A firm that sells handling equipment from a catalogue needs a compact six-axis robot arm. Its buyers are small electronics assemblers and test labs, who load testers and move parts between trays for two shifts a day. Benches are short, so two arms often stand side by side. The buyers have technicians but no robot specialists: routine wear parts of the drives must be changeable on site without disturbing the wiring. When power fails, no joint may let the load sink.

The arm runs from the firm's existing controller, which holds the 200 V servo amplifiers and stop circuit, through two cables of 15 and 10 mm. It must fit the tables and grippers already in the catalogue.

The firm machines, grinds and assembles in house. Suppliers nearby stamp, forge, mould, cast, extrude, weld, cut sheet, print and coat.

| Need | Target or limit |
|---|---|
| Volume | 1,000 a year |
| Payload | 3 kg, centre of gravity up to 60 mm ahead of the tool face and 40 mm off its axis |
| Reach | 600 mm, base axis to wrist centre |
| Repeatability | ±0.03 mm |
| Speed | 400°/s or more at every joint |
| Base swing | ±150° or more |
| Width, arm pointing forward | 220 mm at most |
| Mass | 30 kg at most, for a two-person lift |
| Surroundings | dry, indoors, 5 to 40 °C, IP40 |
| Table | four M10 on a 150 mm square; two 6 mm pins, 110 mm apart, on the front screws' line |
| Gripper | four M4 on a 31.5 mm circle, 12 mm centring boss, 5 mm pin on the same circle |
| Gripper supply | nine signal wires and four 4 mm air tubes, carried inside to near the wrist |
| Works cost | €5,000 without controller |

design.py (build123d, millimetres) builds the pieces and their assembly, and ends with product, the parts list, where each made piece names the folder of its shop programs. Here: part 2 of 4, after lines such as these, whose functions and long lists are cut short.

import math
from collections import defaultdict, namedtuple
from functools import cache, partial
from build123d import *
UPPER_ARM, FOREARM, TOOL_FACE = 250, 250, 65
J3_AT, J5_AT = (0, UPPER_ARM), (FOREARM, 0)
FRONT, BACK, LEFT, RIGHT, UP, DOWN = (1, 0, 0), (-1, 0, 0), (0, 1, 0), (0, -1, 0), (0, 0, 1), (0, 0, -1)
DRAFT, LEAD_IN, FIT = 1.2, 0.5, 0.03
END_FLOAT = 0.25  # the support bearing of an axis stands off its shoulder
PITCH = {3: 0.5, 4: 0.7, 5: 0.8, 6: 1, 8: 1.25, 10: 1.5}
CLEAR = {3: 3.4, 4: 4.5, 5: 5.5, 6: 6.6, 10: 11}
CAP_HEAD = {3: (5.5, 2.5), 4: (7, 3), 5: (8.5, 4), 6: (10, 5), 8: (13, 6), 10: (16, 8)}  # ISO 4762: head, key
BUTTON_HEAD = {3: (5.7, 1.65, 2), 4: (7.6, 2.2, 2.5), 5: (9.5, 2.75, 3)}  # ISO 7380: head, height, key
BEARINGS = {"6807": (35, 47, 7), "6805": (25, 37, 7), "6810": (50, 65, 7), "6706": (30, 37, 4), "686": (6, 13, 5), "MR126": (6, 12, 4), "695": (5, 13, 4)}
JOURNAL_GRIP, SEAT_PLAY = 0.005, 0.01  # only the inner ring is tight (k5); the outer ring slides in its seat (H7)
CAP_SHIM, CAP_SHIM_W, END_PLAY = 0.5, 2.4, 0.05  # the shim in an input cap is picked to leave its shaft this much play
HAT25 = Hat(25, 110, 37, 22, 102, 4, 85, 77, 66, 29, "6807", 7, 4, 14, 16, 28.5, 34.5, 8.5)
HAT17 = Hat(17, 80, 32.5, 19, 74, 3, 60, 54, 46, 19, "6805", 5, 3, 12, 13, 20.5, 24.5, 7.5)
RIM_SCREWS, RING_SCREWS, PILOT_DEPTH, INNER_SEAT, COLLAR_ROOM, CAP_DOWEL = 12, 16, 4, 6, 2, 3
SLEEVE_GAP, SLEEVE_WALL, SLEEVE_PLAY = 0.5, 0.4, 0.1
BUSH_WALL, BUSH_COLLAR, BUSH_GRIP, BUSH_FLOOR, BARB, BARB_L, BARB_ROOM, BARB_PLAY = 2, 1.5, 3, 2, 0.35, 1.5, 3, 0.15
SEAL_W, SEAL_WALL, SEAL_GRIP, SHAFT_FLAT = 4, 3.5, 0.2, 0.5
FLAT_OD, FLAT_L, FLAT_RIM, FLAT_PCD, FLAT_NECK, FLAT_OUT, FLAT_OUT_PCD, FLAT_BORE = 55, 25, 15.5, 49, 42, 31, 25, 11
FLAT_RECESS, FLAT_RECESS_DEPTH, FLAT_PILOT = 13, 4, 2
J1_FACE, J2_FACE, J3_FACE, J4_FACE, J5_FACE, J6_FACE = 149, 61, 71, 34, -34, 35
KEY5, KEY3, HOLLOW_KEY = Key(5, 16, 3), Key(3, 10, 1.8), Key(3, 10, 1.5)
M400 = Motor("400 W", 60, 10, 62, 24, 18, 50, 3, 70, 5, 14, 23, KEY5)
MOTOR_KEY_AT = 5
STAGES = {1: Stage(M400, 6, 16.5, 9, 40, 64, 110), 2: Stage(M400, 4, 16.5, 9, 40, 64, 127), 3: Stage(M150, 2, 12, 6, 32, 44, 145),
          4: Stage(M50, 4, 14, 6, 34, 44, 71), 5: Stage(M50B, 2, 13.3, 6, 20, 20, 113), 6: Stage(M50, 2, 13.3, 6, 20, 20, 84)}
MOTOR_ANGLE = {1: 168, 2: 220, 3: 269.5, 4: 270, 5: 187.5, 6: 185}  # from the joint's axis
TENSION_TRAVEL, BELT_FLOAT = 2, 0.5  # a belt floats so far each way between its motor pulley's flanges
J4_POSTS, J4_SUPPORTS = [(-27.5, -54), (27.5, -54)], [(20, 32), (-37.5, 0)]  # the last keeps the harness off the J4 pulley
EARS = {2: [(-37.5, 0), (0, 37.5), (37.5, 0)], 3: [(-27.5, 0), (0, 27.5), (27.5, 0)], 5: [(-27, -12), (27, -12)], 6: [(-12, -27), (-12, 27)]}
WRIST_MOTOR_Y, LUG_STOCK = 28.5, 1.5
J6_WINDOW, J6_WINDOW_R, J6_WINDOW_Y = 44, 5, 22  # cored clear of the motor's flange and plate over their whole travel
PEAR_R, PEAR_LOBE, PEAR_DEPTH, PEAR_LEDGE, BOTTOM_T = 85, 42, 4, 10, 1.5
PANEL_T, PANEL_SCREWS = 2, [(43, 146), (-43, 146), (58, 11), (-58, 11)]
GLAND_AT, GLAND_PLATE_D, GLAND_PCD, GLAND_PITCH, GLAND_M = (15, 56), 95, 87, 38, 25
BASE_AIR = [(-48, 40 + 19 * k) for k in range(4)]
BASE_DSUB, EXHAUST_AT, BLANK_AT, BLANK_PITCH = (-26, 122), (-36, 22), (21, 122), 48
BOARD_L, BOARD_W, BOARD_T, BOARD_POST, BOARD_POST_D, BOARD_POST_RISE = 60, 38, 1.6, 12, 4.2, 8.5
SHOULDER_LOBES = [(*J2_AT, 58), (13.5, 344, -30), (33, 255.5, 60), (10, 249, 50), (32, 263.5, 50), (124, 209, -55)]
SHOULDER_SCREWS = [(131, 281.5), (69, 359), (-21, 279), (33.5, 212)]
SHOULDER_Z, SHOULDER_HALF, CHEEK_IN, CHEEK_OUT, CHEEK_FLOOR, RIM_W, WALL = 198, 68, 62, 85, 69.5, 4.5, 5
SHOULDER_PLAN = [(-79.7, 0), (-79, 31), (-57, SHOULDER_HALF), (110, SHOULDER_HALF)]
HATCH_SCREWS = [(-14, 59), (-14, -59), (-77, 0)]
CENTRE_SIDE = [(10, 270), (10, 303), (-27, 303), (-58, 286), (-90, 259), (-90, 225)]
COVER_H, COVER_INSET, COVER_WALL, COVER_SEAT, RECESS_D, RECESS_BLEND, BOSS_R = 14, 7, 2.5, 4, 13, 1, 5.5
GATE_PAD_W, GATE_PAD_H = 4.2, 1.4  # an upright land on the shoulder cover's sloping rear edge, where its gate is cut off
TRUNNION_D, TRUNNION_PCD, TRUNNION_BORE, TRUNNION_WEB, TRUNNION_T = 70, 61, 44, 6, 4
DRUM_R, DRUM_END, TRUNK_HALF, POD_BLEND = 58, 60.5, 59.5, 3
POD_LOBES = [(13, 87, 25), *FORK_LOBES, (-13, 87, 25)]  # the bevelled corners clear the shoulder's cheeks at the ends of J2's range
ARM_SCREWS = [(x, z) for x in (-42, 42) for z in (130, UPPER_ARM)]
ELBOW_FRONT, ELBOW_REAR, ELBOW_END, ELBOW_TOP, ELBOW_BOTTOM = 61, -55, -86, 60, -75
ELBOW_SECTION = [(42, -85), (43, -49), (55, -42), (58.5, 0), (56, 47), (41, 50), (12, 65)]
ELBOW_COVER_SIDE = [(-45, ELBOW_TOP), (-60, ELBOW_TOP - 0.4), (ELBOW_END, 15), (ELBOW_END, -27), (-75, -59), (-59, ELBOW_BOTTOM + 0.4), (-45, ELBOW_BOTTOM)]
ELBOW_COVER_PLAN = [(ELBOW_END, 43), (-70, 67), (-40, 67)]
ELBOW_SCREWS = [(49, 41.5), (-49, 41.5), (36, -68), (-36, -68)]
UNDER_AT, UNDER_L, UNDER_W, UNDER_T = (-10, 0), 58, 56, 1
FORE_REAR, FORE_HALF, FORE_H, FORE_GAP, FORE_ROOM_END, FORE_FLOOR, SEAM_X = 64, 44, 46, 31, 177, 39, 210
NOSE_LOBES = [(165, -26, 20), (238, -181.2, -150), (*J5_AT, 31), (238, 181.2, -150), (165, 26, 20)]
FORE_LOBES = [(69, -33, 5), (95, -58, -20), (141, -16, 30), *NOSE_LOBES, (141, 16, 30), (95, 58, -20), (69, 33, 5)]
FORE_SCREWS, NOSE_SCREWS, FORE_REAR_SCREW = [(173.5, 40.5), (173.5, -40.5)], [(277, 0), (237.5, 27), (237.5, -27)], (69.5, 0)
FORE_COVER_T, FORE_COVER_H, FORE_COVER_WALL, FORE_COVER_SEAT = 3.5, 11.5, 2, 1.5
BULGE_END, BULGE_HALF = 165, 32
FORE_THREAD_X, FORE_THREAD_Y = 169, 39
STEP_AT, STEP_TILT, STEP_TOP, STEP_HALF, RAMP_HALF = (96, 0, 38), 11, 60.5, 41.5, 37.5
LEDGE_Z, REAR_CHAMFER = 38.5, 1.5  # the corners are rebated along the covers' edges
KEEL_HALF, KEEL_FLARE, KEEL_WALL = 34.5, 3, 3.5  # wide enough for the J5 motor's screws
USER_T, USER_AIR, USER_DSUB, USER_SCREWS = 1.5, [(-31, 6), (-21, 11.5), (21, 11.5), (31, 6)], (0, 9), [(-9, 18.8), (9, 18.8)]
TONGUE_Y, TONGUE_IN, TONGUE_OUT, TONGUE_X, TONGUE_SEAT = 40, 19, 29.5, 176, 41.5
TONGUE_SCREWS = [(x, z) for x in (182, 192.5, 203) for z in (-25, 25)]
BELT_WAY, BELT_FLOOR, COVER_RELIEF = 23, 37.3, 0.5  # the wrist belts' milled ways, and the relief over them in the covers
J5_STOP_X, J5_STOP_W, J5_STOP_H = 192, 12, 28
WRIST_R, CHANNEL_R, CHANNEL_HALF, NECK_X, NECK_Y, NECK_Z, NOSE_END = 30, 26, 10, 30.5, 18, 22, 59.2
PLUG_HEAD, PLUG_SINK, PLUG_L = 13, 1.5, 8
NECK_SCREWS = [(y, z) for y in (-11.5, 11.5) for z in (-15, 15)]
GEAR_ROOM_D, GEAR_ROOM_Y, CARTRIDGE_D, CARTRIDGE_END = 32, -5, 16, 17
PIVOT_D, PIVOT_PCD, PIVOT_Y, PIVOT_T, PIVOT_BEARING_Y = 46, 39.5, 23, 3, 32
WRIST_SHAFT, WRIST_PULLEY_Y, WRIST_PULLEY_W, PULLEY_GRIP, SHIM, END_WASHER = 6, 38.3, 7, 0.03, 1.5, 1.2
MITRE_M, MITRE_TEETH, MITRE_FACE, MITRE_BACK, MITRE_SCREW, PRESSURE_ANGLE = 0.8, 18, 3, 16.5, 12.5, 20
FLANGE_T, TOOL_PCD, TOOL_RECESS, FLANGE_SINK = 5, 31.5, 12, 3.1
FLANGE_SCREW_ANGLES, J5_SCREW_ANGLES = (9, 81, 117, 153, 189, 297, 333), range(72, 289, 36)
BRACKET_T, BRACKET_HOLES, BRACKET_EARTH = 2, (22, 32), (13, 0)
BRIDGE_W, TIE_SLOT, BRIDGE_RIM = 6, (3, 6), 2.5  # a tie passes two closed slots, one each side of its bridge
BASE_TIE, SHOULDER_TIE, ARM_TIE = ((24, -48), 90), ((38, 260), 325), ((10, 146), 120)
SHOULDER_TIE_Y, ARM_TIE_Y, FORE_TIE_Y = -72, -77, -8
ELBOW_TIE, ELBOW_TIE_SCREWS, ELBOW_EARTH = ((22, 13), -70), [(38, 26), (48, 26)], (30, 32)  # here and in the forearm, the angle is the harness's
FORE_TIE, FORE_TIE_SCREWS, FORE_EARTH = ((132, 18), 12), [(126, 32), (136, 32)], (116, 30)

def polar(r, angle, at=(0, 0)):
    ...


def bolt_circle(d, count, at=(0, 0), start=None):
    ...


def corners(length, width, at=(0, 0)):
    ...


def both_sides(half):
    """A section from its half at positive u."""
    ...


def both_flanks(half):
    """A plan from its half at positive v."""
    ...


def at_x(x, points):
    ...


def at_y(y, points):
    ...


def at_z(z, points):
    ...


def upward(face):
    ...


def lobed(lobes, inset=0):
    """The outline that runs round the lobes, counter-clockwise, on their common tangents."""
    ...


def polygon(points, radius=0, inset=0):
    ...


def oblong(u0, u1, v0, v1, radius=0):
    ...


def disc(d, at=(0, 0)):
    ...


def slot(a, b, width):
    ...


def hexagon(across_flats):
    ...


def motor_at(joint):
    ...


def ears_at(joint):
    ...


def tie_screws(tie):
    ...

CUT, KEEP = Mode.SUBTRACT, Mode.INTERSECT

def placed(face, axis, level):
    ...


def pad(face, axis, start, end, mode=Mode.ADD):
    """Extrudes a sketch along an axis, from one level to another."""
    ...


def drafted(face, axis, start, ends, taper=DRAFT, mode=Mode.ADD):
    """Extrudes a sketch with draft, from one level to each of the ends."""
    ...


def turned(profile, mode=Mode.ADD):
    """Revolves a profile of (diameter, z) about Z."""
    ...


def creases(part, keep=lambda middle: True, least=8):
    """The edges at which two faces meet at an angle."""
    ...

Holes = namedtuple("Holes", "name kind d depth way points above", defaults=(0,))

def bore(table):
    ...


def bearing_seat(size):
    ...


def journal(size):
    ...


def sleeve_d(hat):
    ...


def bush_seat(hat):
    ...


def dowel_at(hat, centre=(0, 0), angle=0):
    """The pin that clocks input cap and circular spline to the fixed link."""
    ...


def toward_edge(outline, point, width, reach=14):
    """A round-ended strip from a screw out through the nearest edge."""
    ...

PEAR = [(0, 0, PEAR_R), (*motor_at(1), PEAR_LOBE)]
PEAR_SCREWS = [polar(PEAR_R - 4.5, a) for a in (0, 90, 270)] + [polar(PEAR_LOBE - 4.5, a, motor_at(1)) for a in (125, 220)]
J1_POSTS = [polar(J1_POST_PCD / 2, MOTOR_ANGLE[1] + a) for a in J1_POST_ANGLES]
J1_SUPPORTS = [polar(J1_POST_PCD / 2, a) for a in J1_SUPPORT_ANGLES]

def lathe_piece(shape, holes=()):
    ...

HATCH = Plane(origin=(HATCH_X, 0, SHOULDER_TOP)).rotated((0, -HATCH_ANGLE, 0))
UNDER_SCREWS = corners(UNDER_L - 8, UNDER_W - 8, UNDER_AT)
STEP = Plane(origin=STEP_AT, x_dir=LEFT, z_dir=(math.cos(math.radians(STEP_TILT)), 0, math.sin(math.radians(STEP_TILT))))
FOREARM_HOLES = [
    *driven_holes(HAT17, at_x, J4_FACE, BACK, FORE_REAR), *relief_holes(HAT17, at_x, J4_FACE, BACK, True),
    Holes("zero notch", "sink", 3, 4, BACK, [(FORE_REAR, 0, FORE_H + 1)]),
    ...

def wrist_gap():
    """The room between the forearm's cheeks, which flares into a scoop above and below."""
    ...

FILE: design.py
def rebate(sense, half, flare, inset=0):
    """The two corners above (sense 1) or below the covers, which run out toward the wrist."""
    knee = (STEP_AT[0], LEDGE_Z)
    side = [(30, LEDGE_Z), knee, polar(70, STEP_TILT, knee), (165, 70), (30, 70)]
    flank = [(half + 2 * flare, 2 * LEDGE_Z - FORE_H), (half - flare, 2 * FORE_H - LEDGE_Z), (half - flare, 80)]
    with BuildPart() as cut:
        pad(polygon([(x, sense * z) for x, z in side], 8, -inset), "y", -60, 60)
        pad(polygon(both_sides([(y, sense * z) for y, z in flank]), inset=inset), "x", 10, 200, CUT)
    return cut.part


def forearm_skin(stock=0):
    rear, half = FORE_REAR - stock, FORE_HALF + stock
    foot = (STEP_AT[0], STEP_AT[2])
    with BuildPart() as skin:
        pad(lobed([(40, -FORE_H + 5, 5), *NOSE_LOBES, (40, FORE_H - 5, 5)]), "y", -half, half)
        pad(oblong(20, rear, -60, 60), "y", -50, 50, CUT)
        add([rebate(-1, KEEL_HALF, KEEL_FLARE), rebate(1, STEP_HALF, 1)], mode=CUT)
        fillet(creases(skin.part, lambda p: p.Z < 0 and abs(abs(p.Y) - KEEL_HALF) < 0.1), 2)
        with BuildPart() as step:  # houses the user's air and signal lines
            pad(polygon(both_sides([(STEP_HALF, 40), (STEP_HALF, FORE_H), (38, 51), (24, STEP_TOP)])), "x", FORE_REAR, 100)
            fillet(creases(step.part, lambda p: p.Z > FORE_H + 4 and FORE_REAR + 1 < p.X < 99), 4)
            pad(polygon([(FORE_REAR, 40), (100, 40), (100, STEP_TOP + 13), (96, STEP_TOP + 13), (FORE_REAR, FORE_H)]), "y", -50, 50, KEEP)
            fillet(creases(step.part, lambda p: p.Z > FORE_H + 1 and p.X < 99), 3)
        with BuildPart(mode=CUT):  # ramp ahead of the step, between two ribs
            pad(polygon([foot, polar(60, STEP_TILT, foot), polar(40, 90 + STEP_TILT, foot)]), "y", -50, 50)
            pad(polygon(both_sides([(RAMP_HALF - 0.2, 30), (RAMP_HALF + 0.2, FORE_H - 1), (RAMP_HALF + 1.2, FORE_H), (60, FORE_H), (60, 90)])), "x", 70, 170, KEEP)
        edge = (FORE_REAR + REAR_CHAMFER, -FORE_H)
        pad(polygon([polar(10, 135, edge), polar(-3, 135, edge), polar(10, 225, edge)]), "y", -50, 50, CUT)
        add(gap := wrist_gap(), mode=CUT)
        fillet(creases(skin.part, lambda p: gap.shell().distance_to(p) < 0.01, 20), 2)
        with BuildPart() as lug:  # the J5 stop, which the wrist's nose meets 2 degrees past each end of its range
            drafted(oblong(FORE_ROOM_END, J5_STOP_X, -J5_STOP_W / 2, J5_STOP_W / 2), "z", 0, (-J5_STOP_H / 2, J5_STOP_H / 2))
            fillet(creases(lug.part, lambda p: p.X > J5_STOP_X - 1 and abs(p.Y) < 1), 2.5)
        pad(oblong(SEAM_X + stock, 300, -50, 50), "y", -50, 0, CUT)  # the right cheek's end is a piece of its own
    return skin.part


def forearm_room():
    wall, inside = J4_FACE + HAT17.length + HAT17.floor, FORE_HALF - 6
    side = [(wall, -42), (155, -42), (170, -33), (FORE_ROOM_END, -21), (FORE_ROOM_END, 21), (170, 33), (155, 42), (138, 42), (97, 34), (wall, 34)]
    mouth = [(wall + 1, -35), (97, -35), (135, -41.5), (162, -41.5), (164, -34), (FORE_ROOM_END, -34),
             (FORE_ROOM_END, 34), (164, 34), (162, 41.5), (139, 41.5), (98, 33.5), (wall + 1, 33.5)]
    with BuildPart() as room:
        pad(polygon(side, 3), "y", -inside, inside)
        add(rebate(-1, KEEL_HALF, KEEL_FLARE, KEEL_WALL), mode=CUT)
        for sense in (1, -1):
            pad(polygon(mouth, 2), "y", sense * 34, sense * (FORE_HALF + 5))
        pad(polygon(corners(J6_WINDOW, J6_WINDOW, motor_at(6)), J6_WINDOW_R), "y", J6_WINDOW_Y, 35)
        pad(lobed([(*J5_AT, 21), (175, 20, 10), (175, -20, 10)]), "y", FORE_FLOOR, FORE_HALF + 5)  # J6 belt way
        pad(oblong(170, SEAM_X + 5, -TONGUE_IN + 0.3, TONGUE_IN - 0.3), "y", -FORE_FLOOR, -FORE_HALF - 5)  # J5 belt way
        window = polygon(both_sides([(35.5, 0.5), (35.5, 8.5), (24, 15.7), (17.5, 15.7), (14, 15)]), 1)
        extrude(window.moved(STEP.offset(3).location), -20)
        extrude(oblong(-35.5, 35.5, -8, 2).moved(STEP.location), -17)
        pad(disc(44), "x", wall - 1, J4_FACE + HAT17.length + INNER_SEAT + COLLAR_ROOM + BUSH_GRIP, CUT)  # hub of bearing and sleeve
        (x0, z), (x1, _) = FORE_TIE_SCREWS
        pad(oblong(x0 - 4.5, x1 + 4.5, z - 4.5, 50, 4), "y", FORE_TIE_Y - LUG_STOCK, FORE_TIE_Y + 6, CUT)  # lug of the cable bracket
        for joint, sense in ((5, -1), (6, 1)):  # lugs of the motor plates
            for x, z in ears_at(joint):
                pad(slot((x, z), (x, math.copysign(50, z)), 9), "y", sense * (WRIST_MOTOR_Y - 7), sense * (WRIST_MOTOR_Y + LUG_STOCK), CUT)
    return room.part


def tongue_bed():
    return oblong(TONGUE_X - 8, SEAM_X + 12, -TONGUE_OUT, TONGUE_OUT, 5.5)


def belt_way(joint):
    return slot(J5_AT, polar(FOREARM - FORE_ROOM_END + 4, MOTOR_ANGLE[joint], J5_AT), BELT_WAY)


def make_forearm():
    with BuildPart() as forearm:
        add(forearm_skin())
        add(forearm_room(), mode=CUT)
        pad(tongue_bed(), "y", -TONGUE_Y, -FORE_HALF, CUT)
        for joint, sense in ((5, -1), (6, 1)):
            pad(belt_way(joint), "y", sense * BELT_FLOOR, sense * FORE_HALF, CUT)
        pad(slot(*FORE_TIE_SCREWS, 11), "y", FORE_TIE_Y, FORE_TIE_Y - 2, CUT)
        bore(FOREARM_HOLES)
    return forearm.part


J5_RIM_SCREWS = [polar(FLAT_PCD / 2, MOTOR_ANGLE[5] + a, J5_AT) for a in (60, 120, 240, 300)]
CHEEK_HOLES = [
    Holes("reducer seat", "seat", FLAT_OD, -FORE_GAP - J5_FACE, LEFT, at_y(-FORE_GAP, [J5_AT])),
    Holes("bearing seat", "seat", bearing_seat("MR126"), BEARINGS["MR126"][2] + 1, LEFT, at_y(J5_FACE, [J5_AT])),
    Holes("reducer threads", "tap", 3, 5.5, LEFT, at_y(J5_FACE, J5_RIM_SCREWS)),
    Holes("cover threads", "tap", 3, 5.5, RIGHT, at_y(-FORE_HALF, NOSE_SCREWS)),
    Holes("tongue holes", "drill", CLEAR[3], 5, RIGHT, at_y(-FORE_HALF, TONGUE_SCREWS)),
    Holes("counterbores", "sink", 6, FORE_HALF - TONGUE_SEAT, RIGHT, at_y(-FORE_HALF, TONGUE_SCREWS)),
    Holes("accessory thread", "tap", 4, 5, UP, [(FOREARM, -FORE_THREAD_Y, NOSE_LOBES[2][2])], 1)]
FOREARM_HOLES.append(Holes("accessory thread", "tap", 4, 5, UP, [(FOREARM, FORE_THREAD_Y, NOSE_LOBES[2][2])], 1))


def cheek_outline():
    with BuildSketch() as outline:
        add(lobed(NOSE_LOBES))
        add(oblong(100, SEAM_X, -60, 60), mode=CUT)
        add(oblong(TONGUE_X, SEAM_X + 5, -TONGUE_OUT + FIT, TONGUE_OUT - FIT, 2))
        add(oblong(TONGUE_X - 10, SEAM_X, -TONGUE_IN, TONGUE_IN, 5.5), mode=CUT)
        with Locations([(SEAM_X - 1.4, side * (TONGUE_OUT + 1.4)) for side in (1, -1)]):  # cutter reliefs
            Circle(2.2, mode=CUT)
    return outline.face()


def make_forearm_cheek():
    with BuildPart() as cheek:
        pad(cheek_outline(), "y", -FORE_GAP, -FORE_HALF)
        pad(oblong(TONGUE_X - 5, SEAM_X, -40, 40), "y", -FORE_GAP, -TONGUE_Y, CUT)
        pad(belt_way(5), "y", -BELT_FLOOR, -FORE_HALF, CUT)
        bore(CHEEK_HOLES)
    return cheek.part


# ======== Wrist

J5_OUT_Y = J5_FACE + FLAT_L
J5_OUT_SCREWS = [polar(FLAT_OUT_PCD / 2, a) for a in J5_SCREW_ANGLES]
WRIST_HOLES = [
    Holes("room of the reducer's rim", "sink", FLAT_OD + 1, 15, RIGHT, [(0, -WRIST_R, 0)]),
    Holes("room of the reducer's neck", "sink", FLAT_NECK + 1, 6 - FLAT_PILOT, RIGHT, [(0, 15 - WRIST_R, 0)]),
    Holes("output seat", "seat", FLAT_OUT, FLAT_PILOT, RIGHT, [(0, J5_OUT_Y - FLAT_PILOT, 0)]),
    Holes("room of the J5 shaft's end screw", "sink", 10, 5, RIGHT, [(0, J5_OUT_Y, 0)]),
    Holes("zero notches", "sink", 4, WRIST_R - CHANNEL_HALF, LEFT, at_y(WRIST_R, [polar(WRIST_R + 0.7, a) for a in (90, 180)])),
    Holes("output screw holes", "drill", CLEAR[3], 5, RIGHT, at_y(J5_OUT_Y, J5_OUT_SCREWS)),
    Holes("pivot face", "sink", PIVOT_D + 1, WRIST_R - PIVOT_Y, LEFT, [(0, WRIST_R, 0)]),
    Holes("gear room", "seat", GEAR_ROOM_D, PIVOT_Y - GEAR_ROOM_Y, LEFT, [(0, PIVOT_Y, 0)]),
    Holes("pivot threads", "tap", 3, 6, LEFT, at_y(PIVOT_Y, bolt_circle(PIVOT_PCD, 4))),
    Holes("nose seat", "seat", CARTRIDGE_D, NECK_X - 3, FRONT, [(NECK_X, 0, 0)]),
    Holes("nose threads", "tap", 4, 7.5, FRONT, at_x(NECK_X, NECK_SCREWS)),
    Holes("accessory threads", "tap", 4, 10, UP, at_z(NECK_Z, [(27, -6), (27, 6)]), 1),
    Holes("plug face", "sink", PLUG_HEAD + 1, PLUG_SINK, BACK, [(-CHANNEL_R, 0, 0)]),
    Holes("grease hole of the gears", "tap", 8, PLUG_L + 3.5, BACK, [(PLUG_SINK - CHANNEL_R, 0, 0)])]


def wrist_outline():
    with BuildSketch() as outline:
        Circle(WRIST_R)
        add(oblong(0, NECK_X, -NECK_Z, NECK_Z))
        fillet([v for v in outline.vertices() if 10 < v.X < NECK_X - 1], 5.5)
    return outline.face()


def channel_floor():
    return lobed([(0, 0, CHANNEL_R), (NECK_X + 1, -NECK_Z + 1, 1), (NECK_X + 1, NECK_Z - 1, 1)])


def make_wrist_housing():
    with BuildPart() as wrist:
        pad(wrist_outline(), "y", -NECK_Y, NECK_Y)
        pad(disc(2 * WRIST_R), "y", -WRIST_R, WRIST_R)
        pad(upward((disc(100) - channel_floor()).face()), "y", -CHANNEL_HALF, CHANNEL_HALF, CUT)  # channel for the tool's lines
        bore(WRIST_HOLES)
    return wrist.part


SMALL_BEARING = bearing_seat("686")
SMALL_LIP = BEARINGS["686"][1] - 2
GENERATOR_HUB = (2, 12)  # from the flat reducer's face
GEAR_BEARING = MITRE_BACK + SHIM
SPACER_AT = GEAR_BEARING + BEARINGS["686"][2]  # in nose and pivot, a shoulder between the two bearings takes the gear's thrust
PINION_BEARINGS = (GEAR_BEARING, J6_FACE + GENERATOR_HUB[0] - SHIM - BEARINGS["686"][2])
J6_MARK = (-WRIST_R - 0.8, 0)  # zero notches on the right side
WRIST_NOSE = ([(CARTRIDGE_D - FIT - 1, CARTRIDGE_END), (CARTRIDGE_D - FIT, CARTRIDGE_END + 0.5), (CARTRIDGE_D - FIT, NECK_X), (2 * WRIST_R - 5, NECK_X),
               (2 * WRIST_R - 1.4, NECK_X + 0.9), (2 * WRIST_R, NECK_X + 3), (2 * WRIST_R, NOSE_END - 0.4), (2 * WRIST_R - 0.8, NOSE_END)],
              [(SMALL_BEARING + 0.6, CARTRIDGE_END), (SMALL_BEARING, CARTRIDGE_END + 0.3), (SMALL_BEARING, SPACER_AT), (SMALL_LIP, SPACER_AT),
               (SMALL_LIP, PINION_BEARINGS[1]), (SMALL_BEARING, PINION_BEARINGS[1]), (SMALL_BEARING, J6_FACE - 0.3),
               (SMALL_BEARING + 0.6, J6_FACE), (FLAT_OD, J6_FACE), (FLAT_OD, NOSE_END - 0.5), (FLAT_OD + 1, NOSE_END)])
NOSE_SINK = 2.4
WRIST_NOSE_HOLES = [
    Holes("screw holes", "drill", CLEAR[4], 5, UP, at_z(J6_FACE, NECK_SCREWS)),
    Holes("counterbores", "sink", 8, NOSE_SINK, UP, at_z(J6_FACE, NECK_SCREWS)),
    Holes("zero notch", "sink", 3, 4, UP, at_z(NOSE_END, [J6_MARK])),
    Holes("reducer threads", "tap", 3, 5.6, UP, at_z(J6_FACE, bolt_circle(FLAT_PCD, 6)))]


def make_wrist_nose():
    return lathe_piece(WRIST_NOSE, WRIST_NOSE_HOLES)


PIVOT_END = PIVOT_BEARING_Y + BEARINGS["6706"][2] + 1
PIVOT_BEARINGS = (GEAR_BEARING, PIVOT_END - BEARINGS["686"][2])
WRIST_PIVOT = ([(GEAR_ROOM_D - FIT - 1, CARTRIDGE_END), (GEAR_ROOM_D - FIT, CARTRIDGE_END + 0.5), (GEAR_ROOM_D - FIT, PIVOT_Y), (PIVOT_D, PIVOT_Y),
                (PIVOT_D, PIVOT_Y + PIVOT_T), (32, PIVOT_Y + PIVOT_T), (32, PIVOT_BEARING_Y - END_FLOAT), (journal("6706"), PIVOT_BEARING_Y - END_FLOAT),
                (journal("6706"), PIVOT_END - 0.4), (29.2, PIVOT_END)],
               [(SMALL_BEARING + 0.6, CARTRIDGE_END), (SMALL_BEARING, CARTRIDGE_END + 0.3), (SMALL_BEARING, SPACER_AT), (SMALL_LIP, SPACER_AT),
                (SMALL_LIP, PIVOT_BEARINGS[1]), (SMALL_BEARING, PIVOT_BEARINGS[1]), (SMALL_BEARING, PIVOT_END - 0.3), (SMALL_BEARING + 0.6, PIVOT_END)])
WRIST_PIVOT_HOLES = [Holes("screw holes", "drill", CLEAR[3], PIVOT_T + 0.5, UP, at_z(PIVOT_Y + PIVOT_T, bolt_circle(PIVOT_PCD, 4)))]


def make_wrist_pivot():
    return lathe_piece(WRIST_PIVOT, WRIST_PIVOT_HOLES)


FLANGE_BACK = TOOL_FACE - FLANGE_T
FLANGE_SCREWS = [polar(FLAT_OUT_PCD / 2, a) for a in FLANGE_SCREW_ANGLES]
FLANGE_SPIGOT, FLANGE_NIB = 3.5, 5.8  # the spigot shuts the reducer's bore
TOOL_FLANGE = ([(FLAT_BORE - 1, FLANGE_BACK - FLANGE_NIB), (FLAT_BORE - 1, FLANGE_BACK - FLANGE_SPIGOT), (FLAT_RECESS - FIT - 0.8, FLANGE_BACK - FLANGE_SPIGOT),
                (FLAT_RECESS - FIT, FLANGE_BACK - FLANGE_SPIGOT + 0.4), (FLAT_RECESS - FIT, FLANGE_BACK), (2 * WRIST_R - 0.8, FLANGE_BACK),
                (2 * WRIST_R, FLANGE_BACK + 0.4), (2 * WRIST_R, TOOL_FACE - 0.5), (2 * WRIST_R - 1, TOOL_FACE)], [])
TOOL_FLANGE_HOLES = [
    Holes("centre recess", "seat", TOOL_RECESS, 2.5, UP, [(0, 0, TOOL_FACE)]),
    Holes("centre thread", "tap", 4, 5, UP, [(0, 0, TOOL_FACE - 2.5)]),
    Holes("zero notch", "sink", 3, 2, DOWN, at_z(FLANGE_BACK, [J6_MARK])),
    Holes("tool threads", "tap", 4, 6.5, UP, at_z(TOOL_FACE, bolt_circle(TOOL_PCD, 4))),
    Holes("pin hole", "ream", 5, 6, UP, [(0, -TOOL_PCD / 2, TOOL_FACE)]),
    Holes("screw holes", "drill", CLEAR[3], 5.5, UP, at_z(TOOL_FACE, FLANGE_SCREWS)),
    Holes("counterbores", "sink", 5.8, FLANGE_SINK, UP, at_z(TOOL_FACE, FLANGE_SCREWS))]


def make_tool_flange():
    return lathe_piece(TOOL_FLANGE, TOOL_FLANGE_HOLES)


# ======== Covers. Each lies with its rim on z = 0, and is its skin less its room

def with_screws(outer, inner, recess_at, screws, m, seat, recess, wall):
    """Sinks the screws into a cover's skin, and keeps a wall between each recess and the room."""
    with BuildPart() as skin:
        add(outer)
        for point in screws:
            with BuildPart(mode=CUT) as well:
                drafted(recess_at(point, recess + 3), "z", seat + 40, [seat], 2.5)
            fillet(creases(skin.part, lambda p: p.Z > seat + 0.2 and well.part.shell().distance_to(p) < 0.01), RECESS_BLEND)
            pad(disc(CLEAR[m], point), "z", -1, seat + 1, CUT)
    with BuildPart() as room:
        add(inner)
        for point in screws:
            drafted(recess_at(point, recess + 3 + 2 * wall), "z", seat + 40, [-6], 2.5, CUT)
    return skin.part, room.part


def dished(lobes, bevel=None):
    """Skin and room of a side cover with a sloping edge."""
    slope, solids = COVER_INSET / COVER_H, []
    for wall, low, radius in ((0, 0, 4), (COVER_WALL, -1, 1.5)):
        with BuildPart() as dish:
            loft([placed(lobed(lobes, wall * math.hypot(1, slope) + slope * z), "z", z) for z in (low, COVER_H - wall + bool(bevel))], ruled=True)
            if bevel:
                pad(polygon(bevel, 15 - wall, wall), "x", -100, 100, KEEP)
            fillet(creases(dish.part, lambda p: p.Z > 1), radius)
        solids.append(dish.part)
    return solids


@cache
def shoulder_cover(side):
    """The cover that lies on the right cheek, or its mirror image."""
    (outer, inner), (x, y, r) = dished(SHOULDER_LOBES), SHOULDER_LOBES[3]
    with BuildPart() as skin:
        add(outer)
        pad(oblong(x - r + 0.05, x, y - GATE_PAD_W / 2, y + GATE_PAD_W / 2), "z", 0, GATE_PAD_H)
    pair = with_screws(skin.part, inner, partial(toward_edge, lobed(SHOULDER_LOBES)), SHOULDER_SCREWS, 4, COVER_SEAT, RECESS_D, 2)
    return pair if side == RIGHT else [solid.mirror(Plane.XZ) for solid in pair]


@cache
def arm_cover():
    knee = (UPPER_ARM + 32, COVER_H)
    side = [(0, COVER_H), knee, polar(60, -26, knee), (knee[0] + 60, -60), (0, -60)]
    return with_screws(*dished(POD_LOBES, side), partial(toward_edge, lobed(POD_LOBES)), ARM_SCREWS, 4, COVER_SEAT, RECESS_D, 2)

def forearm_cover_form(wall):
    low, slope = -1 if wall else 0, 0.62
    rise = FORE_COVER_H - FORE_COVER_T
    with BuildPart() as form:
        loft([placed(lobed(FORE_LOBES, wall + 0.06 * z), "z", z) for z in (low, FORE_COVER_H + 1)], ruled=True)
        side = [(55, -19), (300, -19), (300, FORE_COVER_T), (BULGE_END + 14, FORE_COVER_T), (BULGE_END, FORE_COVER_H), (FORE_REAR + 5, FORE_COVER_H), (55, 1)]
        pad(polygon(side, 3, wall), "y", -60, 60, KEEP)
        section = [(60, -9), (60, FORE_COVER_T + 0.3), (BULGE_HALF + (rise - 0.3) / slope + 2, FORE_COVER_T + 0.3), (BULGE_HALF - 1, FORE_COVER_H + 0.5)]
        pad(polygon(both_sides(section), 0, wall), "x", 50, 300, KEEP)
        if not wall:
            fillet(creases(form.part, lambda p: p.Z > 2), 2)
        else:  # relief over belt and pulley
            drafted(lobed([(*J5_AT, 14), (BULGE_END, 11, 14), (BULGE_END, -11, 14)]), "z", 0, [FORE_COVER_T - wall + COVER_RELIEF], 30)
    return form.part


@cache
def forearm_cover():
    screws = [FORE_REAR_SCREW] + FORE_SCREWS + NOSE_SCREWS
    return with_screws(forearm_cover_form(0), forearm_cover_form(FORE_COVER_WALL), partial(toward_edge, lobed(FORE_LOBES)), screws, 3, FORE_COVER_SEAT, 8.5, 1.6)


ELBOW_BACK = Plane(origin=(ELBOW_REAR, 0, 0), x_dir=RIGHT, z_dir=BACK)


def elbow_cover_form(wall):
    with BuildPart() as form:
        drafted(polygon(both_sides(ELBOW_SECTION), 6 - wall / 2, wall), "x", ELBOW_REAR + bool(wall), [ELBOW_END - 1], 1.5)
        drafted(polygon(ELBOW_COVER_SIDE, 5, wall), "y", 0, (-65, 65), mode=KEEP)
        pad(polygon(both_flanks([(ELBOW_END - 2, 40), *ELBOW_COVER_PLAN[1:]]), 0, wall), "z", -90, 90, KEEP)
        if not wall:
            fillet(creases(form.part, lambda p: p.X < ELBOW_REAR - 0.1), 2)
    return form.part.moved(ELBOW_BACK.location.inverse())


def open_corner(point, width):
    """A recess that takes a cover's whole corner."""
    return polygon(corners(60, 60, [v + math.copysign(30 - width / 2, v) for v in point]), width / 2)


@cache
def elbow_cover():
    return with_screws(elbow_cover_form(0), elbow_cover_form(COVER_WALL), open_corner, ELBOW_SCREWS, 4, COVER_SEAT, 16, 2)


def centre_cover_form(wall):
    with BuildPart() as block:
        pad(polygon(both_flanks([*SHOULDER_PLAN[:2], (-46, SHOULDER_HALF + 18.5), (0, SHOULDER_HALF + 18.5)]), 8 - wall, wall), "z", 220, 310)
        pad(polygon(CENTRE_SIDE, 4 - wall, wall), "y", -80, 80, KEEP)
    with BuildPart() as form:
        add(block.part.moved(HATCH.location.inverse()))
        drafted(oblong(-120, -0.5 - wall, wall - SHOULDER_HALF, SHOULDER_HALF - wall), "z", -bool(wall), [40], 1.5, KEEP)
    return form.part


@cache
def centre_cover():
    outline = oblong(-85, 10, -SHOULDER_HALF, SHOULDER_HALF)
    return with_screws(centre_cover_form(0), centre_cover_form(COVER_WALL), partial(toward_edge, outline), HATCH_SCREWS, 4, COVER_SEAT, 12, 2)


def moulded(skin, room):
    with BuildPart() as cover:
        add(skin)
        add(room, mode=CUT)
    return cover.part


def make_left_shoulder_cover():
    return moulded(*shoulder_cover(LEFT))


def make_right_shoulder_cover():
    return moulded(*shoulder_cover(RIGHT))


def make_centre_cover():
    return moulded(*centre_cover())


def make_arm_cover():
    return moulded(*arm_cover())


def make_elbow_cover():
    return moulded(*elbow_cover())


def make_forearm_cover():
    return moulded(*forearm_cover())


# ======== Turned pieces of the joints

O_RING_Z, O_RING_GROOVE, O_RING_DEPTH, SEAL_END, CAP_NOSE = -2, 1.3, 0.8, 9.5, 3


def input_cap(hat):
    """Centres the reducer in the fixed link, and holds the input shaft's outer bearing and lip seal. Its shoulder takes the wave generator's thrust."""
    shaft, outside, width = BEARINGS[hat.bearing][0], bearing_seat(hat.bearing), BEARINGS[hat.bearing][2] + END_PLAY + CAP_SHIM
    pilot, top, seal = hat.pilot - FIT, hat.web + hat.flange, shaft + 2 * SEAL_WALL
    return ([(pilot - 1, -PILOT_DEPTH), (pilot, 0.5 - PILOT_DEPTH), (pilot, hat.web), (hat.ring, hat.web), (hat.ring, top), (pilot - 2, top), (pilot - 2, top + CAP_NOSE)],
            [(outside + 1, -PILOT_DEPTH), (outside, 0.5 - PILOT_DEPTH), (outside, width - PILOT_DEPTH), (seal, width - PILOT_DEPTH),
             (seal, SEAL_END), (shaft + 2, SEAL_END), (shaft + 2, top + CAP_NOSE)])


def input_cap_holes(hat):
    return [Holes("screw holes", "drill", CLEAR[hat.m], hat.flange + 0.5, UP, at_z(hat.web + hat.flange, bolt_circle(hat.ring_pcd, RING_SCREWS))),
            Holes("dowel hole", "ream", CAP_DOWEL - 0.02, hat.flange + 0.5, UP, at_z(hat.web + hat.flange, dowel_at(hat)))]


def grooved_cap(hat):
    with BuildPart() as cap:
        add(lathe_piece(input_cap(hat), input_cap_holes(hat)))
        turned(corners(4 * O_RING_DEPTH, O_RING_GROOVE, (hat.pilot, O_RING_Z)), CUT)
    return cap.part


def make_input_cap_25():
    return grooved_cap(HAT25)


def make_input_cap_17():
    return grooved_cap(HAT17)


JOURNAL_D, JOURNAL_Z = BEARINGS["6810"][0], TRUNNION_WEB + CHEEK_IN - DRUM_END - END_FLOAT
JOURNAL_END = JOURNAL_Z + END_FLOAT + BEARINGS["6810"][2]
TRUNNION = ([(TRUNNION_D - 1, -TRUNNION_T), (TRUNNION_D, 0.5 - TRUNNION_T), (TRUNNION_D, 0), (JOURNAL_D + 3 - FIT, 0), (JOURNAL_D + 3 - FIT, JOURNAL_Z),
             (journal("6810"), JOURNAL_Z), (journal("6810"), JOURNAL_END - 0.5), (JOURNAL_D - 1, JOURNAL_END)],
            [(TRUNNION_BORE + 6, -TRUNNION_T), (TRUNNION_BORE + 1.6, 1.6 - TRUNNION_T), (TRUNNION_BORE, 0), (TRUNNION_BORE, JOURNAL_END - 3), (TRUNNION_BORE + 3, JOURNAL_END)])
TRUNNION_HOLES = [Holes("screw holes", "drill", CLEAR[4], TRUNNION_T + 0.5, DOWN, at_z(-TRUNNION_T, bolt_circle(TRUNNION_PCD, 6, start=0)))]


def make_trunnion():
    return lathe_piece(TRUNNION, TRUNNION_HOLES)


def bush_levels(hat):
    """Where the collars of a sleeve's two bushes bear: in the driven link, and on the support that the fixed link carries."""
    return -hat.length - INNER_SEAT - COLLAR_ROOM, hat.end + 1 + BUSH_COLLAR


def sleeve_ends(hat):
    low, high = bush_levels(hat)
    return low - BUSH_FLOOR + 0.3, high + BUSH_FLOOR - 0.3


def sleeve(hat):
    """A drawn tube that keeps the harness off the spinning hollow shaft. It lies in a bush at each end."""
    start, end = sleeve_ends(hat)
    return lathe_piece([[(d, start), (d, end)] for d in (sleeve_d(hat), sleeve_d(hat) - 2 * SLEEVE_WALL)])


def sleeve_bush(hat):
    """Snaps into its seat, takes the sleeve's end and covers its edge with a flared mouth. Its collar bears on z = 0."""
    d, neck, back = sleeve_d(hat), bush_seat(hat) - SLEEVE_PLAY, -BUSH_GRIP - BARB_PLAY
    tip, way_through = back - BARB_L, d - 2 * SLEEVE_WALL
    return ([(neck - 0.4, tip), (neck + 2 * BARB, back - 0.3), (neck + 2 * BARB, back), (neck, back), (neck, 0), (neck + 4, 0), (neck + 4, BUSH_COLLAR)],
            [(d + 2, tip), (d + 0.2, tip + 0.7), (way_through, tip + 1.9), (way_through, -BUSH_FLOOR), (d + SLEEVE_PLAY, -BUSH_FLOOR),
             (d + SLEEVE_PLAY, BUSH_COLLAR - LEAD_IN), (d + SLEEVE_PLAY + 2 * LEAD_IN, BUSH_COLLAR)])


def make_j1_sleeve():
    return sleeve(HAT25)


def make_j4_sleeve():
    return sleeve(HAT17)


def make_j1_sleeve_bush():
    return lathe_piece(sleeve_bush(HAT25))


def make_j4_sleeve_bush():
    return lathe_piece(sleeve_bush(HAT17))


# ======== Wrist shafts
# An end screw clamps each wave generator, with the inner rings and spacers beside it, against its shaft's collar.

MITRE_TIP, SHAFT_COLLAR, CLAMP_GAP, WRIST_FLAT = 5.5, 8, 0.3, 2.55
WRIST_JOURNAL, PULLEY_SEAT, PULLEY_END = journal("686"), WRIST_SHAFT + PULLEY_GRIP, WRIST_PULLEY_Y + WRIST_PULLEY_W
MITRE_FLAT = (MITRE_SCREW - 3, MITRE_SCREW + 3)
J5_BEARINGS = (-J5_OUT_Y, -J5_FACE - GENERATOR_HUB[0] + SHIM)
J5_SHAFT_END, J5_STEP = J5_BEARINGS[0] + CLAMP_GAP, J5_BEARINGS[0] + FLAT_RECESS_DEPTH + 1.5
PINION_END = J6_FACE + GENERATOR_HUB[1] - CLAMP_GAP
J5_FLATS = [(J5_STEP - 0.2, J5_BEARINGS[1] - 1)]
PINION_FLATS = [MITRE_FLAT, (J6_FACE + GENERATOR_HUB[0] - 0.5, PINION_END + 1)]
GEAR_END = [(WRIST_SHAFT - 0.6, MITRE_TIP), (WRIST_JOURNAL, MITRE_TIP + 0.3)]


def pulley_end(collar):
    return [(WRIST_JOURNAL, collar), (SHAFT_COLLAR, collar), (SHAFT_COLLAR, WRIST_PULLEY_Y), (PULLEY_SEAT, WRIST_PULLEY_Y),
            (PULLEY_SEAT, PULLEY_END - 0.5), (WRIST_SHAFT - 0.5, PULLEY_END)]


J5_SHAFT = ([(journal("695") - 0.6, J5_SHAFT_END), (journal("695"), J5_SHAFT_END + 0.3), (journal("695"), J5_STEP), (WRIST_JOURNAL, J5_STEP + 0.5),
             *pulley_end(J5_BEARINGS[1] + BEARINGS["MR126"][2])], [])
J6_SHAFT = (GEAR_END + pulley_end(PIVOT_END), [])
PINION_SHAFT = (GEAR_END + [(WRIST_JOURNAL, SPACER_AT), (SHAFT_COLLAR, SPACER_AT), (SHAFT_COLLAR, PINION_BEARINGS[1]), (WRIST_JOURNAL, PINION_BEARINGS[1]),
                            (WRIST_JOURNAL, PINION_END - 0.3), (WRIST_SHAFT - 0.6, PINION_END)], [])
J5_SHAFT_HOLES = [Holes("end thread", "tap", 3, 8, DOWN, [(0, 0, J5_SHAFT_END)])]
PINION_HOLES = [Holes("end thread", "tap", 3, 8, UP, [(0, 0, PINION_END)])]


def wrist_shaft(shape, flats, holes=()):
    with BuildPart() as shaft:
        add(lathe_piece(shape, holes))
        for start, end in flats:
            pad(oblong(WRIST_FLAT, 5, -5, 5), "z", start, end, CUT)
    return shaft.part


def make_j5_pulley_shaft():
    return wrist_shaft(J5_SHAFT, J5_FLATS, J5_SHAFT_HOLES)


def make_j6_pulley_shaft():
    return wrist_shaft(J6_SHAFT, [MITRE_FLAT])


def make_j6_gear_shaft():
    return wrist_shaft(PINION_SHAFT, PINION_FLATS, PINION_HOLES)


# ======== Sheet pieces. Each is a flat, a thickness and its tapped holes as (size, points)

Sheet = namedtuple("Sheet", "flat t taps", defaults=((),))


def pierced(outlines, openings):
    with BuildSketch() as flat:
        for face in outlines:
            add(face)
        add(openings, mode=CUT)
    return upward(flat.face())


def sheet_threads(sheet):
    return [Holes("threads", "tap", m, sheet.t + 2.5 * PITCH[m], UP, at_z(sheet.t, points)) for m, points in sheet.taps]


def sheet_piece(sheet):
    with BuildPart() as piece:
        pad(sheet.flat, "z", 0, sheet.t)
        bore(sheet_threads(sheet))
    return piece.part


def tension_slot(at, m, angle):
    return slot(polar(TENSION_TRAVEL / 2, angle, at), polar(-TENSION_TRAVEL / 2, angle, at), CLEAR[m])


def motor_openings(motor, at=(0, 0), angle=0):
    return [disc(motor.pilot + 0.3, at)] + [disc(CLEAR[motor.m], p) for p in bolt_circle(motor.pcd, 4, at, 45 + angle)]


def motor_plate(joint):
    """Slides on its slots to tension the belt."""
    (motor, t, *_), m = STAGES[joint], 3 if joint > 4 else 4
    ears = EARS.get(joint) or [(y, z - motor_at(4)[1]) for y, z in J4_POSTS]
    outlines = [polygon(corners(motor.square, motor.square), 3)] + [slot((0, 0), p, 2 * m + 1 + t) for p in ears]
    outlines += [disc(CLEAR[motor.m] + t + 0.5, p) for p in bolt_circle(motor.pcd, 4)]
    return Sheet(pierced(outlines, motor_openings(motor) + [tension_slot(p, m, MOTOR_ANGLE[joint]) for p in ears]), t)


def j1_motor_plate():
    """Hangs on four posts under the J1 ring."""
    angle, centre = MOTOR_ANGLE[1], motor_at(1)
    lobes = [(*J1_POSTS[0], 9), *((*polar(M400.pcd / 2, angle + a, centre), 7) for a in (-45, 45)), (*J1_POSTS[3], 9)]
    openings = [slot((0, 0), polar(-30, angle), 60)] + motor_openings(M400, centre, angle) + [tension_slot(p, 5, angle) for p in J1_POSTS]
    return Sheet(pierced([lobed(lobes)], openings), STAGES[1].plate)


def j1_sleeve_support():
    """Hangs on two posts under the J1 ring, and also carries the base's cable bracket."""
    outline = lobed([(0, 0, bush_seat(HAT25) / 2 + 7), *((*p, 7) for p in J1_SUPPORTS[::-1])])
    return Sheet(pierced([outline], [disc(bush_seat(HAT25))] + [disc(5.2, p) for p in J1_SUPPORTS]), BUSH_GRIP, [(4, tie_screws(BASE_TIE))])


def j4_sleeve_support():
    """Stands on two posts behind the J4 pulley."""
    outlines = [disc(bush_seat(HAT17) + 11)] + [slot((0, 0), p, 11) for p in J4_SUPPORTS]
    return Sheet(pierced(outlines, [disc(bush_seat(HAT17))] + [disc(4.2, p) for p in J4_SUPPORTS]), BUSH_GRIP)


def tie_bracket(tie, screws, earth):
    """The harness lies along a bridge between two closed slots, from which its tie can't slide."""
    (at, angle), (slot_w, slot_l) = tie, TIE_SLOT
    place = Pos(*at) * Rot(0, 0, angle)
    head = place * polygon(corners(slot_l + 2 * BRIDGE_RIM, BRIDGE_W + 2 * (slot_w + BRIDGE_RIM)), 2)
    slots = [place * polygon(corners(slot_l, slot_w, (0, side * (BRIDGE_W + slot_w) / 2)), 0.5) for side in (1, -1)]
    arms = [slot(at, screws[0], 9), slot(*screws, 9), slot(earth, screws[0], 8)]
    return Sheet(pierced([head, *arms], slots + [disc(CLEAR[4], p) for p in screws]), BRACKET_T, [(3, [earth])])


def cable_bracket():
    return tie_bracket(((0, 0), 90), [(r, 0) for r in BRACKET_HOLES], BRACKET_EARTH)


def elbow_bracket():
    return tie_bracket(ELBOW_TIE, ELBOW_TIE_SCREWS, ELBOW_EARTH)


def forearm_bracket():
    return tie_bracket(FORE_TIE, FORE_TIE_SCREWS, FORE_EARTH)


def bottom_plate():
    return Sheet(pierced([lobed(PEAR, 0.4)], [disc(CLEAR[4], p) for p in PEAR_SCREWS]), BOTTOM_T)


DSUB_PITCH, DSUB_CUT, DSUB_HOLE, JACK_H, JACK_STUD = 25, (19.6, 11.2), 3.1, 4.8, 6  # D-sub, shell size E, with 4-40 screw locks
GLAND_SCREWS, GLANDS = bolt_circle(GLAND_PCD, 4, GLAND_AT, 30), bolt_circle(GLAND_PITCH, 2, GLAND_AT, 0)
EARTH_THREADS = [(GLAND_AT[0] + 12 * k, GLAND_AT[1] - 25) for k in range(-2, 3)]
BLANK_SCREWS = bolt_circle(BLANK_PITCH, 2, BLANK_AT, 0)
BOARD_POSTS = [(y, z + BOARD_POST_RISE) for y, z in BLANK_SCREWS]  # clinched in flush, under the blanking plate


def connector_plate():
    outline = polygon(both_sides([(64.5, 4), (64.5, 119), (50.5, 151.5)]), 4)
    openings = [disc(GLAND_PCD - 10, GLAND_AT), polygon(corners(*DSUB_CUT, BASE_DSUB), 2), polygon(corners(34, 12, BLANK_AT), 2)]
    openings += [disc(12.3, p) for p in BASE_AIR + [EXHAUST_AT]] + [disc(CLEAR[4], p) for p in PANEL_SCREWS + GLAND_SCREWS]
    openings += [disc(BOARD_POST_D, p) for p in BOARD_POSTS] + [disc(DSUB_HOLE, p) for p in bolt_circle(DSUB_PITCH, 2, BASE_DSUB, 0)]
    return Sheet(pierced([outline], openings), PANEL_T, [(3, BLANK_SCREWS)])


def gland_plate():
    openings = [disc(GLAND_M + 0.3, p) for p in GLANDS] + [disc(CLEAR[4], p) for p in GLAND_SCREWS]
    return Sheet(pierced([disc(GLAND_PLATE_D + 1, GLAND_AT)], openings), PANEL_T, [(4, EARTH_THREADS)])


def blanking_plate():
    return Sheet(pierced([polygon(corners(57, 25, BLANK_AT), 4)], [disc(CLEAR[3], p) for p in BLANK_SCREWS]), BOTTOM_T)


def elbow_plate():
    return Sheet(pierced([polygon(corners(UNDER_L, UNDER_W, UNDER_AT), 4)], [disc(CLEAR[3], p) for p in UNDER_SCREWS]), UNDER_T)


def user_plate():
    outline = polygon(both_sides([(RAMP_HALF - 1, 0.3), (RAMP_HALF - 1, 12.5), (23, 22.3)]), 1.5)
    openings = [polygon(corners(*DSUB_CUT, USER_DSUB), 2)] + [disc(5.2, p) for p in USER_AIR]
    openings += [disc(CLEAR[3], p) for p in USER_SCREWS] + [disc(DSUB_HOLE, p) for p in bolt_circle(DSUB_PITCH, 2, USER_DSUB, 0)]
    return Sheet(pierced([outline], openings), USER_T)


def make_j1_motor_plate():
    return sheet_piece(j1_motor_plate())


def make_j2_motor_plate():
    return sheet_piece(motor_plate(2))


def make_j3_motor_plate():
    return sheet_piece(motor_plate(3))


def make_j4_motor_plate():
    return sheet_piece(motor_plate(4))


def make_j5_motor_plate():
    return sheet_piece(motor_plate(5))


def make_j6_motor_plate():
    return sheet_piece(motor_plate(6))


def make_j1_sleeve_support():
    return sheet_piece(j1_sleeve_support())


def make_j4_sleeve_support():
    return sheet_piece(j4_sleeve_support())


def make_elbow_bracket():
    return sheet_piece(elbow_bracket())


def make_forearm_bracket():
    return sheet_piece(forearm_bracket())


def make_cable_bracket():
    return sheet_piece(cable_bracket())


def make_bottom_plate():
    return sheet_piece(bottom_plate())


def make_connector_plate():
    return sheet_piece(connector_plate())


def make_gland_plate():
    return sheet_piece(gland_plate())


def make_blanking_plate():
    return sheet_piece(blanking_plate())


def make_elbow_plate():
    return sheet_piece(elbow_plate())


def make_user_plate():
    return sheet_piece(user_plate())


BOARD_HOLE_Y = 13
BOARD_HOLES = bolt_circle(BLANK_PITCH, 2, (0, BOARD_HOLE_Y), 0)
CELL_Y = -9
HOLDER_PEGS = [(-23.25, CELL_Y + 6), (23.25, CELL_Y - 6)]  # of the holder for an AA cell


def make_battery_board():
    holes = [disc(3.2, p) for p in BOARD_HOLES] + [disc(2.6, p) for p in HOLDER_PEGS]
    return sheet_piece(Sheet(pierced([polygon(corners(BOARD_L, BOARD_W))], holes), BOARD_T))


# ======== Bought parts

def round_part(profile):
    with BuildPart() as part:
        turned(profile)
    return part.part


def tube(inside, outside, length):
    return round_part([(inside, 0), (outside, 0), (outside, length), (inside, length)])


def shank(m, length):
    tip = min(0.12 * m, 0.6)
    return [(0, -length), (m - 2 * tip, -length), (m, tip - length), (m, 0)]


def make_screw(m, length):
    head, key = CAP_HEAD[m]
    with BuildPart() as screw:
        turned(shank(m, length) + [(head, 0), (head, 0.9 * m), (0.9 * head, m), (0, m)])
        pad(hexagon(key), "z", 0.45 * m, m, CUT)
    return screw.part


def make_button_screw(m, length):
    head, height, key = BUTTON_HEAD[m]
    with BuildPart() as screw:
        turned(shank(m, length) + [(head, 0), (head, 0.15 * height), (0.9 * head, 0.45 * height), (0.5 * head, height), (0, height)])
        pad(hexagon(key), "z", 0.4 * height, height, CUT)
    return screw.part


def make_set_screw(m, length):
    with BuildPart() as screw:
        turned(shank(m, length) + [(0, 0)])
        pad(hexagon(m / 2), "z", -min(0.5 * m, 0.6 * length), 0, CUT)
    return screw.part


def make_post(size):
    """Hexagon standoff on z = 0."""
    with BuildPart() as post:
        pad(hexagon(size.across_flats), "z", 0, size.length)
        pad(disc(size.m), "z", size.length - 10, size.length, CUT)
        turned(shank(size.m, size.stud) + [(0, 0)])
    return post.part


def make_dowel(length):
    return round_part([(0, 0), (CAP_DOWEL - 0.3, 0), (CAP_DOWEL, 0.5), (CAP_DOWEL, length - 0.5), (CAP_DOWEL - 0.3, length), (0, length)])


def key_outline(key, start=0):
    return slot((0, start + key.size / 2), (0, start + key.length - key.size / 2), key.size)


def make_key(key):
    """Lies on the floor of its keyway, x = 0, along Z."""
    with BuildPart() as part:
        pad(key_outline(key), "x", 0, -key.size)
    return part.part


def cut_pulley_seat(d, start, end, key, key_at):
    """Flats for two set screws, on X and Y, and a keyway opposite the first."""
    for angle in (0, 90):
        pad(Rot(0, 0, angle) * oblong(d / 2 - SHAFT_FLAT, d, -d, d), "z", start, end, CUT)
    if key:
        pad(key_outline(key, key_at), "x", key.depth - d / 2, -d, CUT)


def cap_shim(hat):
    """Bore, outside and thickness. It bears on the outer ring alone."""
    outside = BEARINGS[hat.bearing][1] - 0.2
    return outside - 2 * CAP_SHIM_W, outside, CAP_SHIM


def raceway(size, play=0):
    """The inner ring's shoulders and the groove between them, from below."""
    inside, outside, width = BEARINGS[size]
    d, groove = inside + 0.32 * (outside - inside) + play, 0.12 * (outside - inside)
    return [(d, width / 2 - groove), (d - groove, (width - groove) / 2), (d - groove, (width + groove) / 2), (d, width / 2 + groove)]


def make_inner_ring(size):
    (inside, _, width), race = BEARINGS[size], raceway(size)
    return round_part([(inside, 0), (race[0][0], 0), *race, (race[0][0], width), (inside, width)])


def make_outer_ring(size):
    """With its seals, which stand back from the faces, and its balls as one ring in the raceway"""
    (inside, outside, width), balls = BEARINGS[size], raceway(size, 0.1)
    lip, race = balls[0][0], outside - 0.3 * (outside - inside)
    return round_part([(lip, 0.3), (race, 0.3), (race, 0), (outside, 0), (outside, width), (race, width), (race, width - 0.3), (lip, width - 0.3), *balls[::-1]])


def make_lip_seal(hat):
    shaft = BEARINGS[hat.bearing][0]
    outside = shaft + 2 * SEAL_WALL + SEAL_GRIP
    return round_part([(outside, 0), (outside, SEAL_W), (shaft + 2, SEAL_W), (shaft - 0.5, 0.8), (shaft + 1.4, 0.5), (shaft + 3, SEAL_W - 1), (outside - 2, SEAL_W - 1), (outside - 2, 0)])


def make_o_ring(hat):
    with BuildPart() as ring:
        Torus((hat.pilot - 0.5) / 2, 0.5)
    return ring.part


def make_circular_spline(hat):
    """With the inner ring of the crossed-roller bearing."""
    teeth, deep = 2.54 * hat.size, -PILOT_DEPTH - 0.5
    with BuildPart() as ring:
        turned([(hat.pilot + 1, 0), (hat.ring - 1, 0), (hat.ring, -0.5), (hat.ring, 3.5 - hat.length), (teeth + 3, 3.5 - hat.length),
                (teeth + 3, -15), (teeth, -15), (teeth, deep), (hat.pilot, deep), (hat.pilot, -0.5)])
        bore([Holes("threads", "sink", hat.m, 2 * hat.m, UP, at_z(0, bolt_circle(hat.ring_pcd, RING_SCREWS))),
              Holes("dowel hole", "seat", CAP_DOWEL + 0.1, 5, UP, at_z(0, dowel_at(hat)))])
    return ring.part


def make_flexspline(hat):
    """The hat, with the outer ring of the crossed-roller bearing."""
    teeth, low, race = 2.54 * hat.size - 0.2, -hat.length, hat.ring + 0.2
    with BuildPart() as output:
        turned([(race, low), (hat.od - 1, low), (hat.od - FIT, low + 0.5), (hat.od - FIT, low + hat.rim), (race, low + hat.rim), (race, low + 3),
                (teeth, low + 3), (teeth, -5.5), (teeth - 1.6, -5.5), (teeth - 1.6, low + 2), (race, low + 2)])
        bore([Holes("screw holes", "sink", hat.m + 0.5, hat.rim, DOWN, at_z(low, bolt_circle(hat.pcd, RIM_SCREWS)))])
    return output.part


def pulley_seat(hat):
    return BEARINGS[hat.bearing][0] - 1


def make_wave_generator(hat):
    """On its hollow shaft, with two bearing seats and the pulley's seat."""
    d, width, seat = journal(hat.bearing), BEARINGS[hat.bearing][2], pulley_seat(hat) - SEAT_PLAY
    cam, low = 2.54 * hat.size - 2, -hat.length - INNER_SEAT
    with BuildPart() as generator:
        turned([(hat.bore, low), (d - 1, low), (d, low + 0.5), (d, low + width), (d + 3, low + width), (d + 3, -14), (cam, -14), (cam, -6), (d + 3, -6),
                (d + 3, -PILOT_DEPTH), (d, -PILOT_DEPTH), (d, hat.pulley_at - 1), (d - 0.5, hat.pulley_at), (seat, hat.pulley_at),
                (seat, hat.end - 0.5), (seat - 1, hat.end), (hat.bore, hat.end)])
        cut_pulley_seat(pulley_seat(hat), hat.hub_at - 1, hat.end, HOLLOW_KEY, hat.pulley_at + LEAD_IN)
    return generator.part


def make_flat_housing():
    """Circular spline and output bearing of the flat size 14 unit."""
    with BuildPart() as housing:
        neck = FLAT_PILOT + 0.5 - FLAT_L
        turned([(35.8, 0), (FLAT_OD - 1, 0), (FLAT_OD - FIT, -0.5), (FLAT_OD - FIT, -FLAT_RIM), (FLAT_NECK, -FLAT_RIM), (FLAT_NECK, neck),
                (FLAT_OUT + 0.2, neck), (FLAT_OUT + 0.2, -15), (35.8, -15)])
        bore([Holes("screw holes", "sink", CLEAR[3], FLAT_RIM, UP, at_z(0, bolt_circle(FLAT_PCD, 6)))])
    return housing.part


def make_flat_output():
    with BuildPart() as output:
        floor, recess = FLAT_RECESS_DEPTH - FLAT_L, FLAT_RECESS + SEAT_PLAY
        turned([(FLAT_BORE, -13.5), (34.4, -13.5), (34.4, -2.5), (35.6, -2.5), (35.6, -14.5), (FLAT_OUT - FIT, -14.5), (FLAT_OUT - FIT, -FLAT_L),
                (recess + 0.6, -FLAT_L), (recess, 0.3 - FLAT_L), (recess, floor), (FLAT_BORE, floor)])
        bore([Holes("threads", "sink", 3, 7, DOWN, at_z(-FLAT_L, bolt_circle(FLAT_OUT_PCD, 10, start=0)))])
    return output.part


def make_flat_generator():
    near, far = GENERATOR_HUB
    with BuildPart() as generator:
        turned([(0, -near), (14, -near), (14, -3), (34.2, -3), (34.2, -8), (14, -8), (14, -far), (0, -far)])
        pad(upward((disc(WRIST_JOURNAL + SEAT_PLAY) & oblong(-5, WRIST_FLAT + FIT / 2, -5, 5)).face()), "z", 0, -far, CUT)
    return generator.part


def motor_section(motor):
    half, cut = motor.square / 2, motor.square / 2 - motor.corner
    return polygon(both_sides([(cut, -half), (half, -cut), (half, cut), (cut, half)]))


def power_socket(motor):
    return motor.square / 2 + 1.5, 0, 7 - motor.body - motor.brake


def encoder_socket(motor):
    return 0.4 * motor.square + 1.5, 0, -motor.body - motor.brake - motor.encoder / 2


def add_power_socket(motor):
    """Micro-Fit 2x3, for the phases, the earth and the brake."""
    x, _, z = power_socket(motor)
    pad(polygon(corners(12.5, 9.5, (0, z))), "x", x - 2, x)
    pad(polygon(corners(10.3, 7.3, (0, z))), "x", x - 6.2, x, CUT)


def make_stator(motor):
    with BuildPart() as stator:
        pad(motor_section(motor), "z", 0, -motor.body)
        pad(polygon(corners(motor.square, motor.square), 4), "z", 0, 3 - 2 * motor.m)
        pad(disc(motor.pilot), "z", 0, motor.pilot_h)
        if not motor.brake:
            add_power_socket(motor)
        pad(disc(motor.shaft + 0.1), "z", motor.pilot_h, -motor.body, CUT)
        pad(disc(motor.square / 2 + 1), "z", -9, 7 - motor.body, CUT)
        bore([Holes("threads", "sink", motor.m, 2 * motor.m - 3, UP, at_z(0, bolt_circle(motor.pcd, 4)))])
    return stator.part


def make_rotor(motor):
    """Shaft, magnets, brake disc and code disc."""
    tail = -motor.body - motor.brake
    with BuildPart() as rotor:
        pad(disc(motor.shaft), "z", motor.shaft_l, tail - 5)
        cut_pulley_seat(motor.shaft, motor.pilot_h + 0.5, motor.shaft_l, motor.key, MOTOR_KEY_AT)
        pad(disc(motor.square / 2), "z", -9.2, 7.2 - motor.body)
        pad(disc(0.55 * motor.square), "z", tail - 4, tail - 5)
        if motor.brake:
            pad(disc(0.7 * motor.square), "z", -motor.body - 0.3, -motor.body - 3)
    return rotor.part


def make_brake(motor):
    with BuildPart() as brake:
        pad(motor_section(motor), "z", -motor.body, -motor.body - motor.brake)
        add_power_socket(motor)
        pad(disc(0.7 * motor.square + 2), "z", -motor.body, -motor.body - 3.3, CUT)
        pad(disc(motor.shaft + 1), "z", -motor.body, -motor.body - motor.brake, CUT)
    return brake.part


def make_encoder(motor):
    tail, (x, _, z) = -motor.body - motor.brake, encoder_socket(motor)
    with BuildPart() as encoder:
        pad(disc(0.8 * motor.square), "z", tail, tail - motor.encoder)
        fillet(encoder.edges().sort_by(Axis.Z)[0], 2)
        pad(polygon(corners(12.8, 7, (0, z))), "x", x - 3, x)
        pad(polygon(corners(10.5, 4.6, (0, z))), "x", x - 3.2, x, CUT)  # JST GH 7 socket
        pad(disc(0.55 * motor.square + 2), "z", tail, tail - 7, CUT)
    return encoder.part
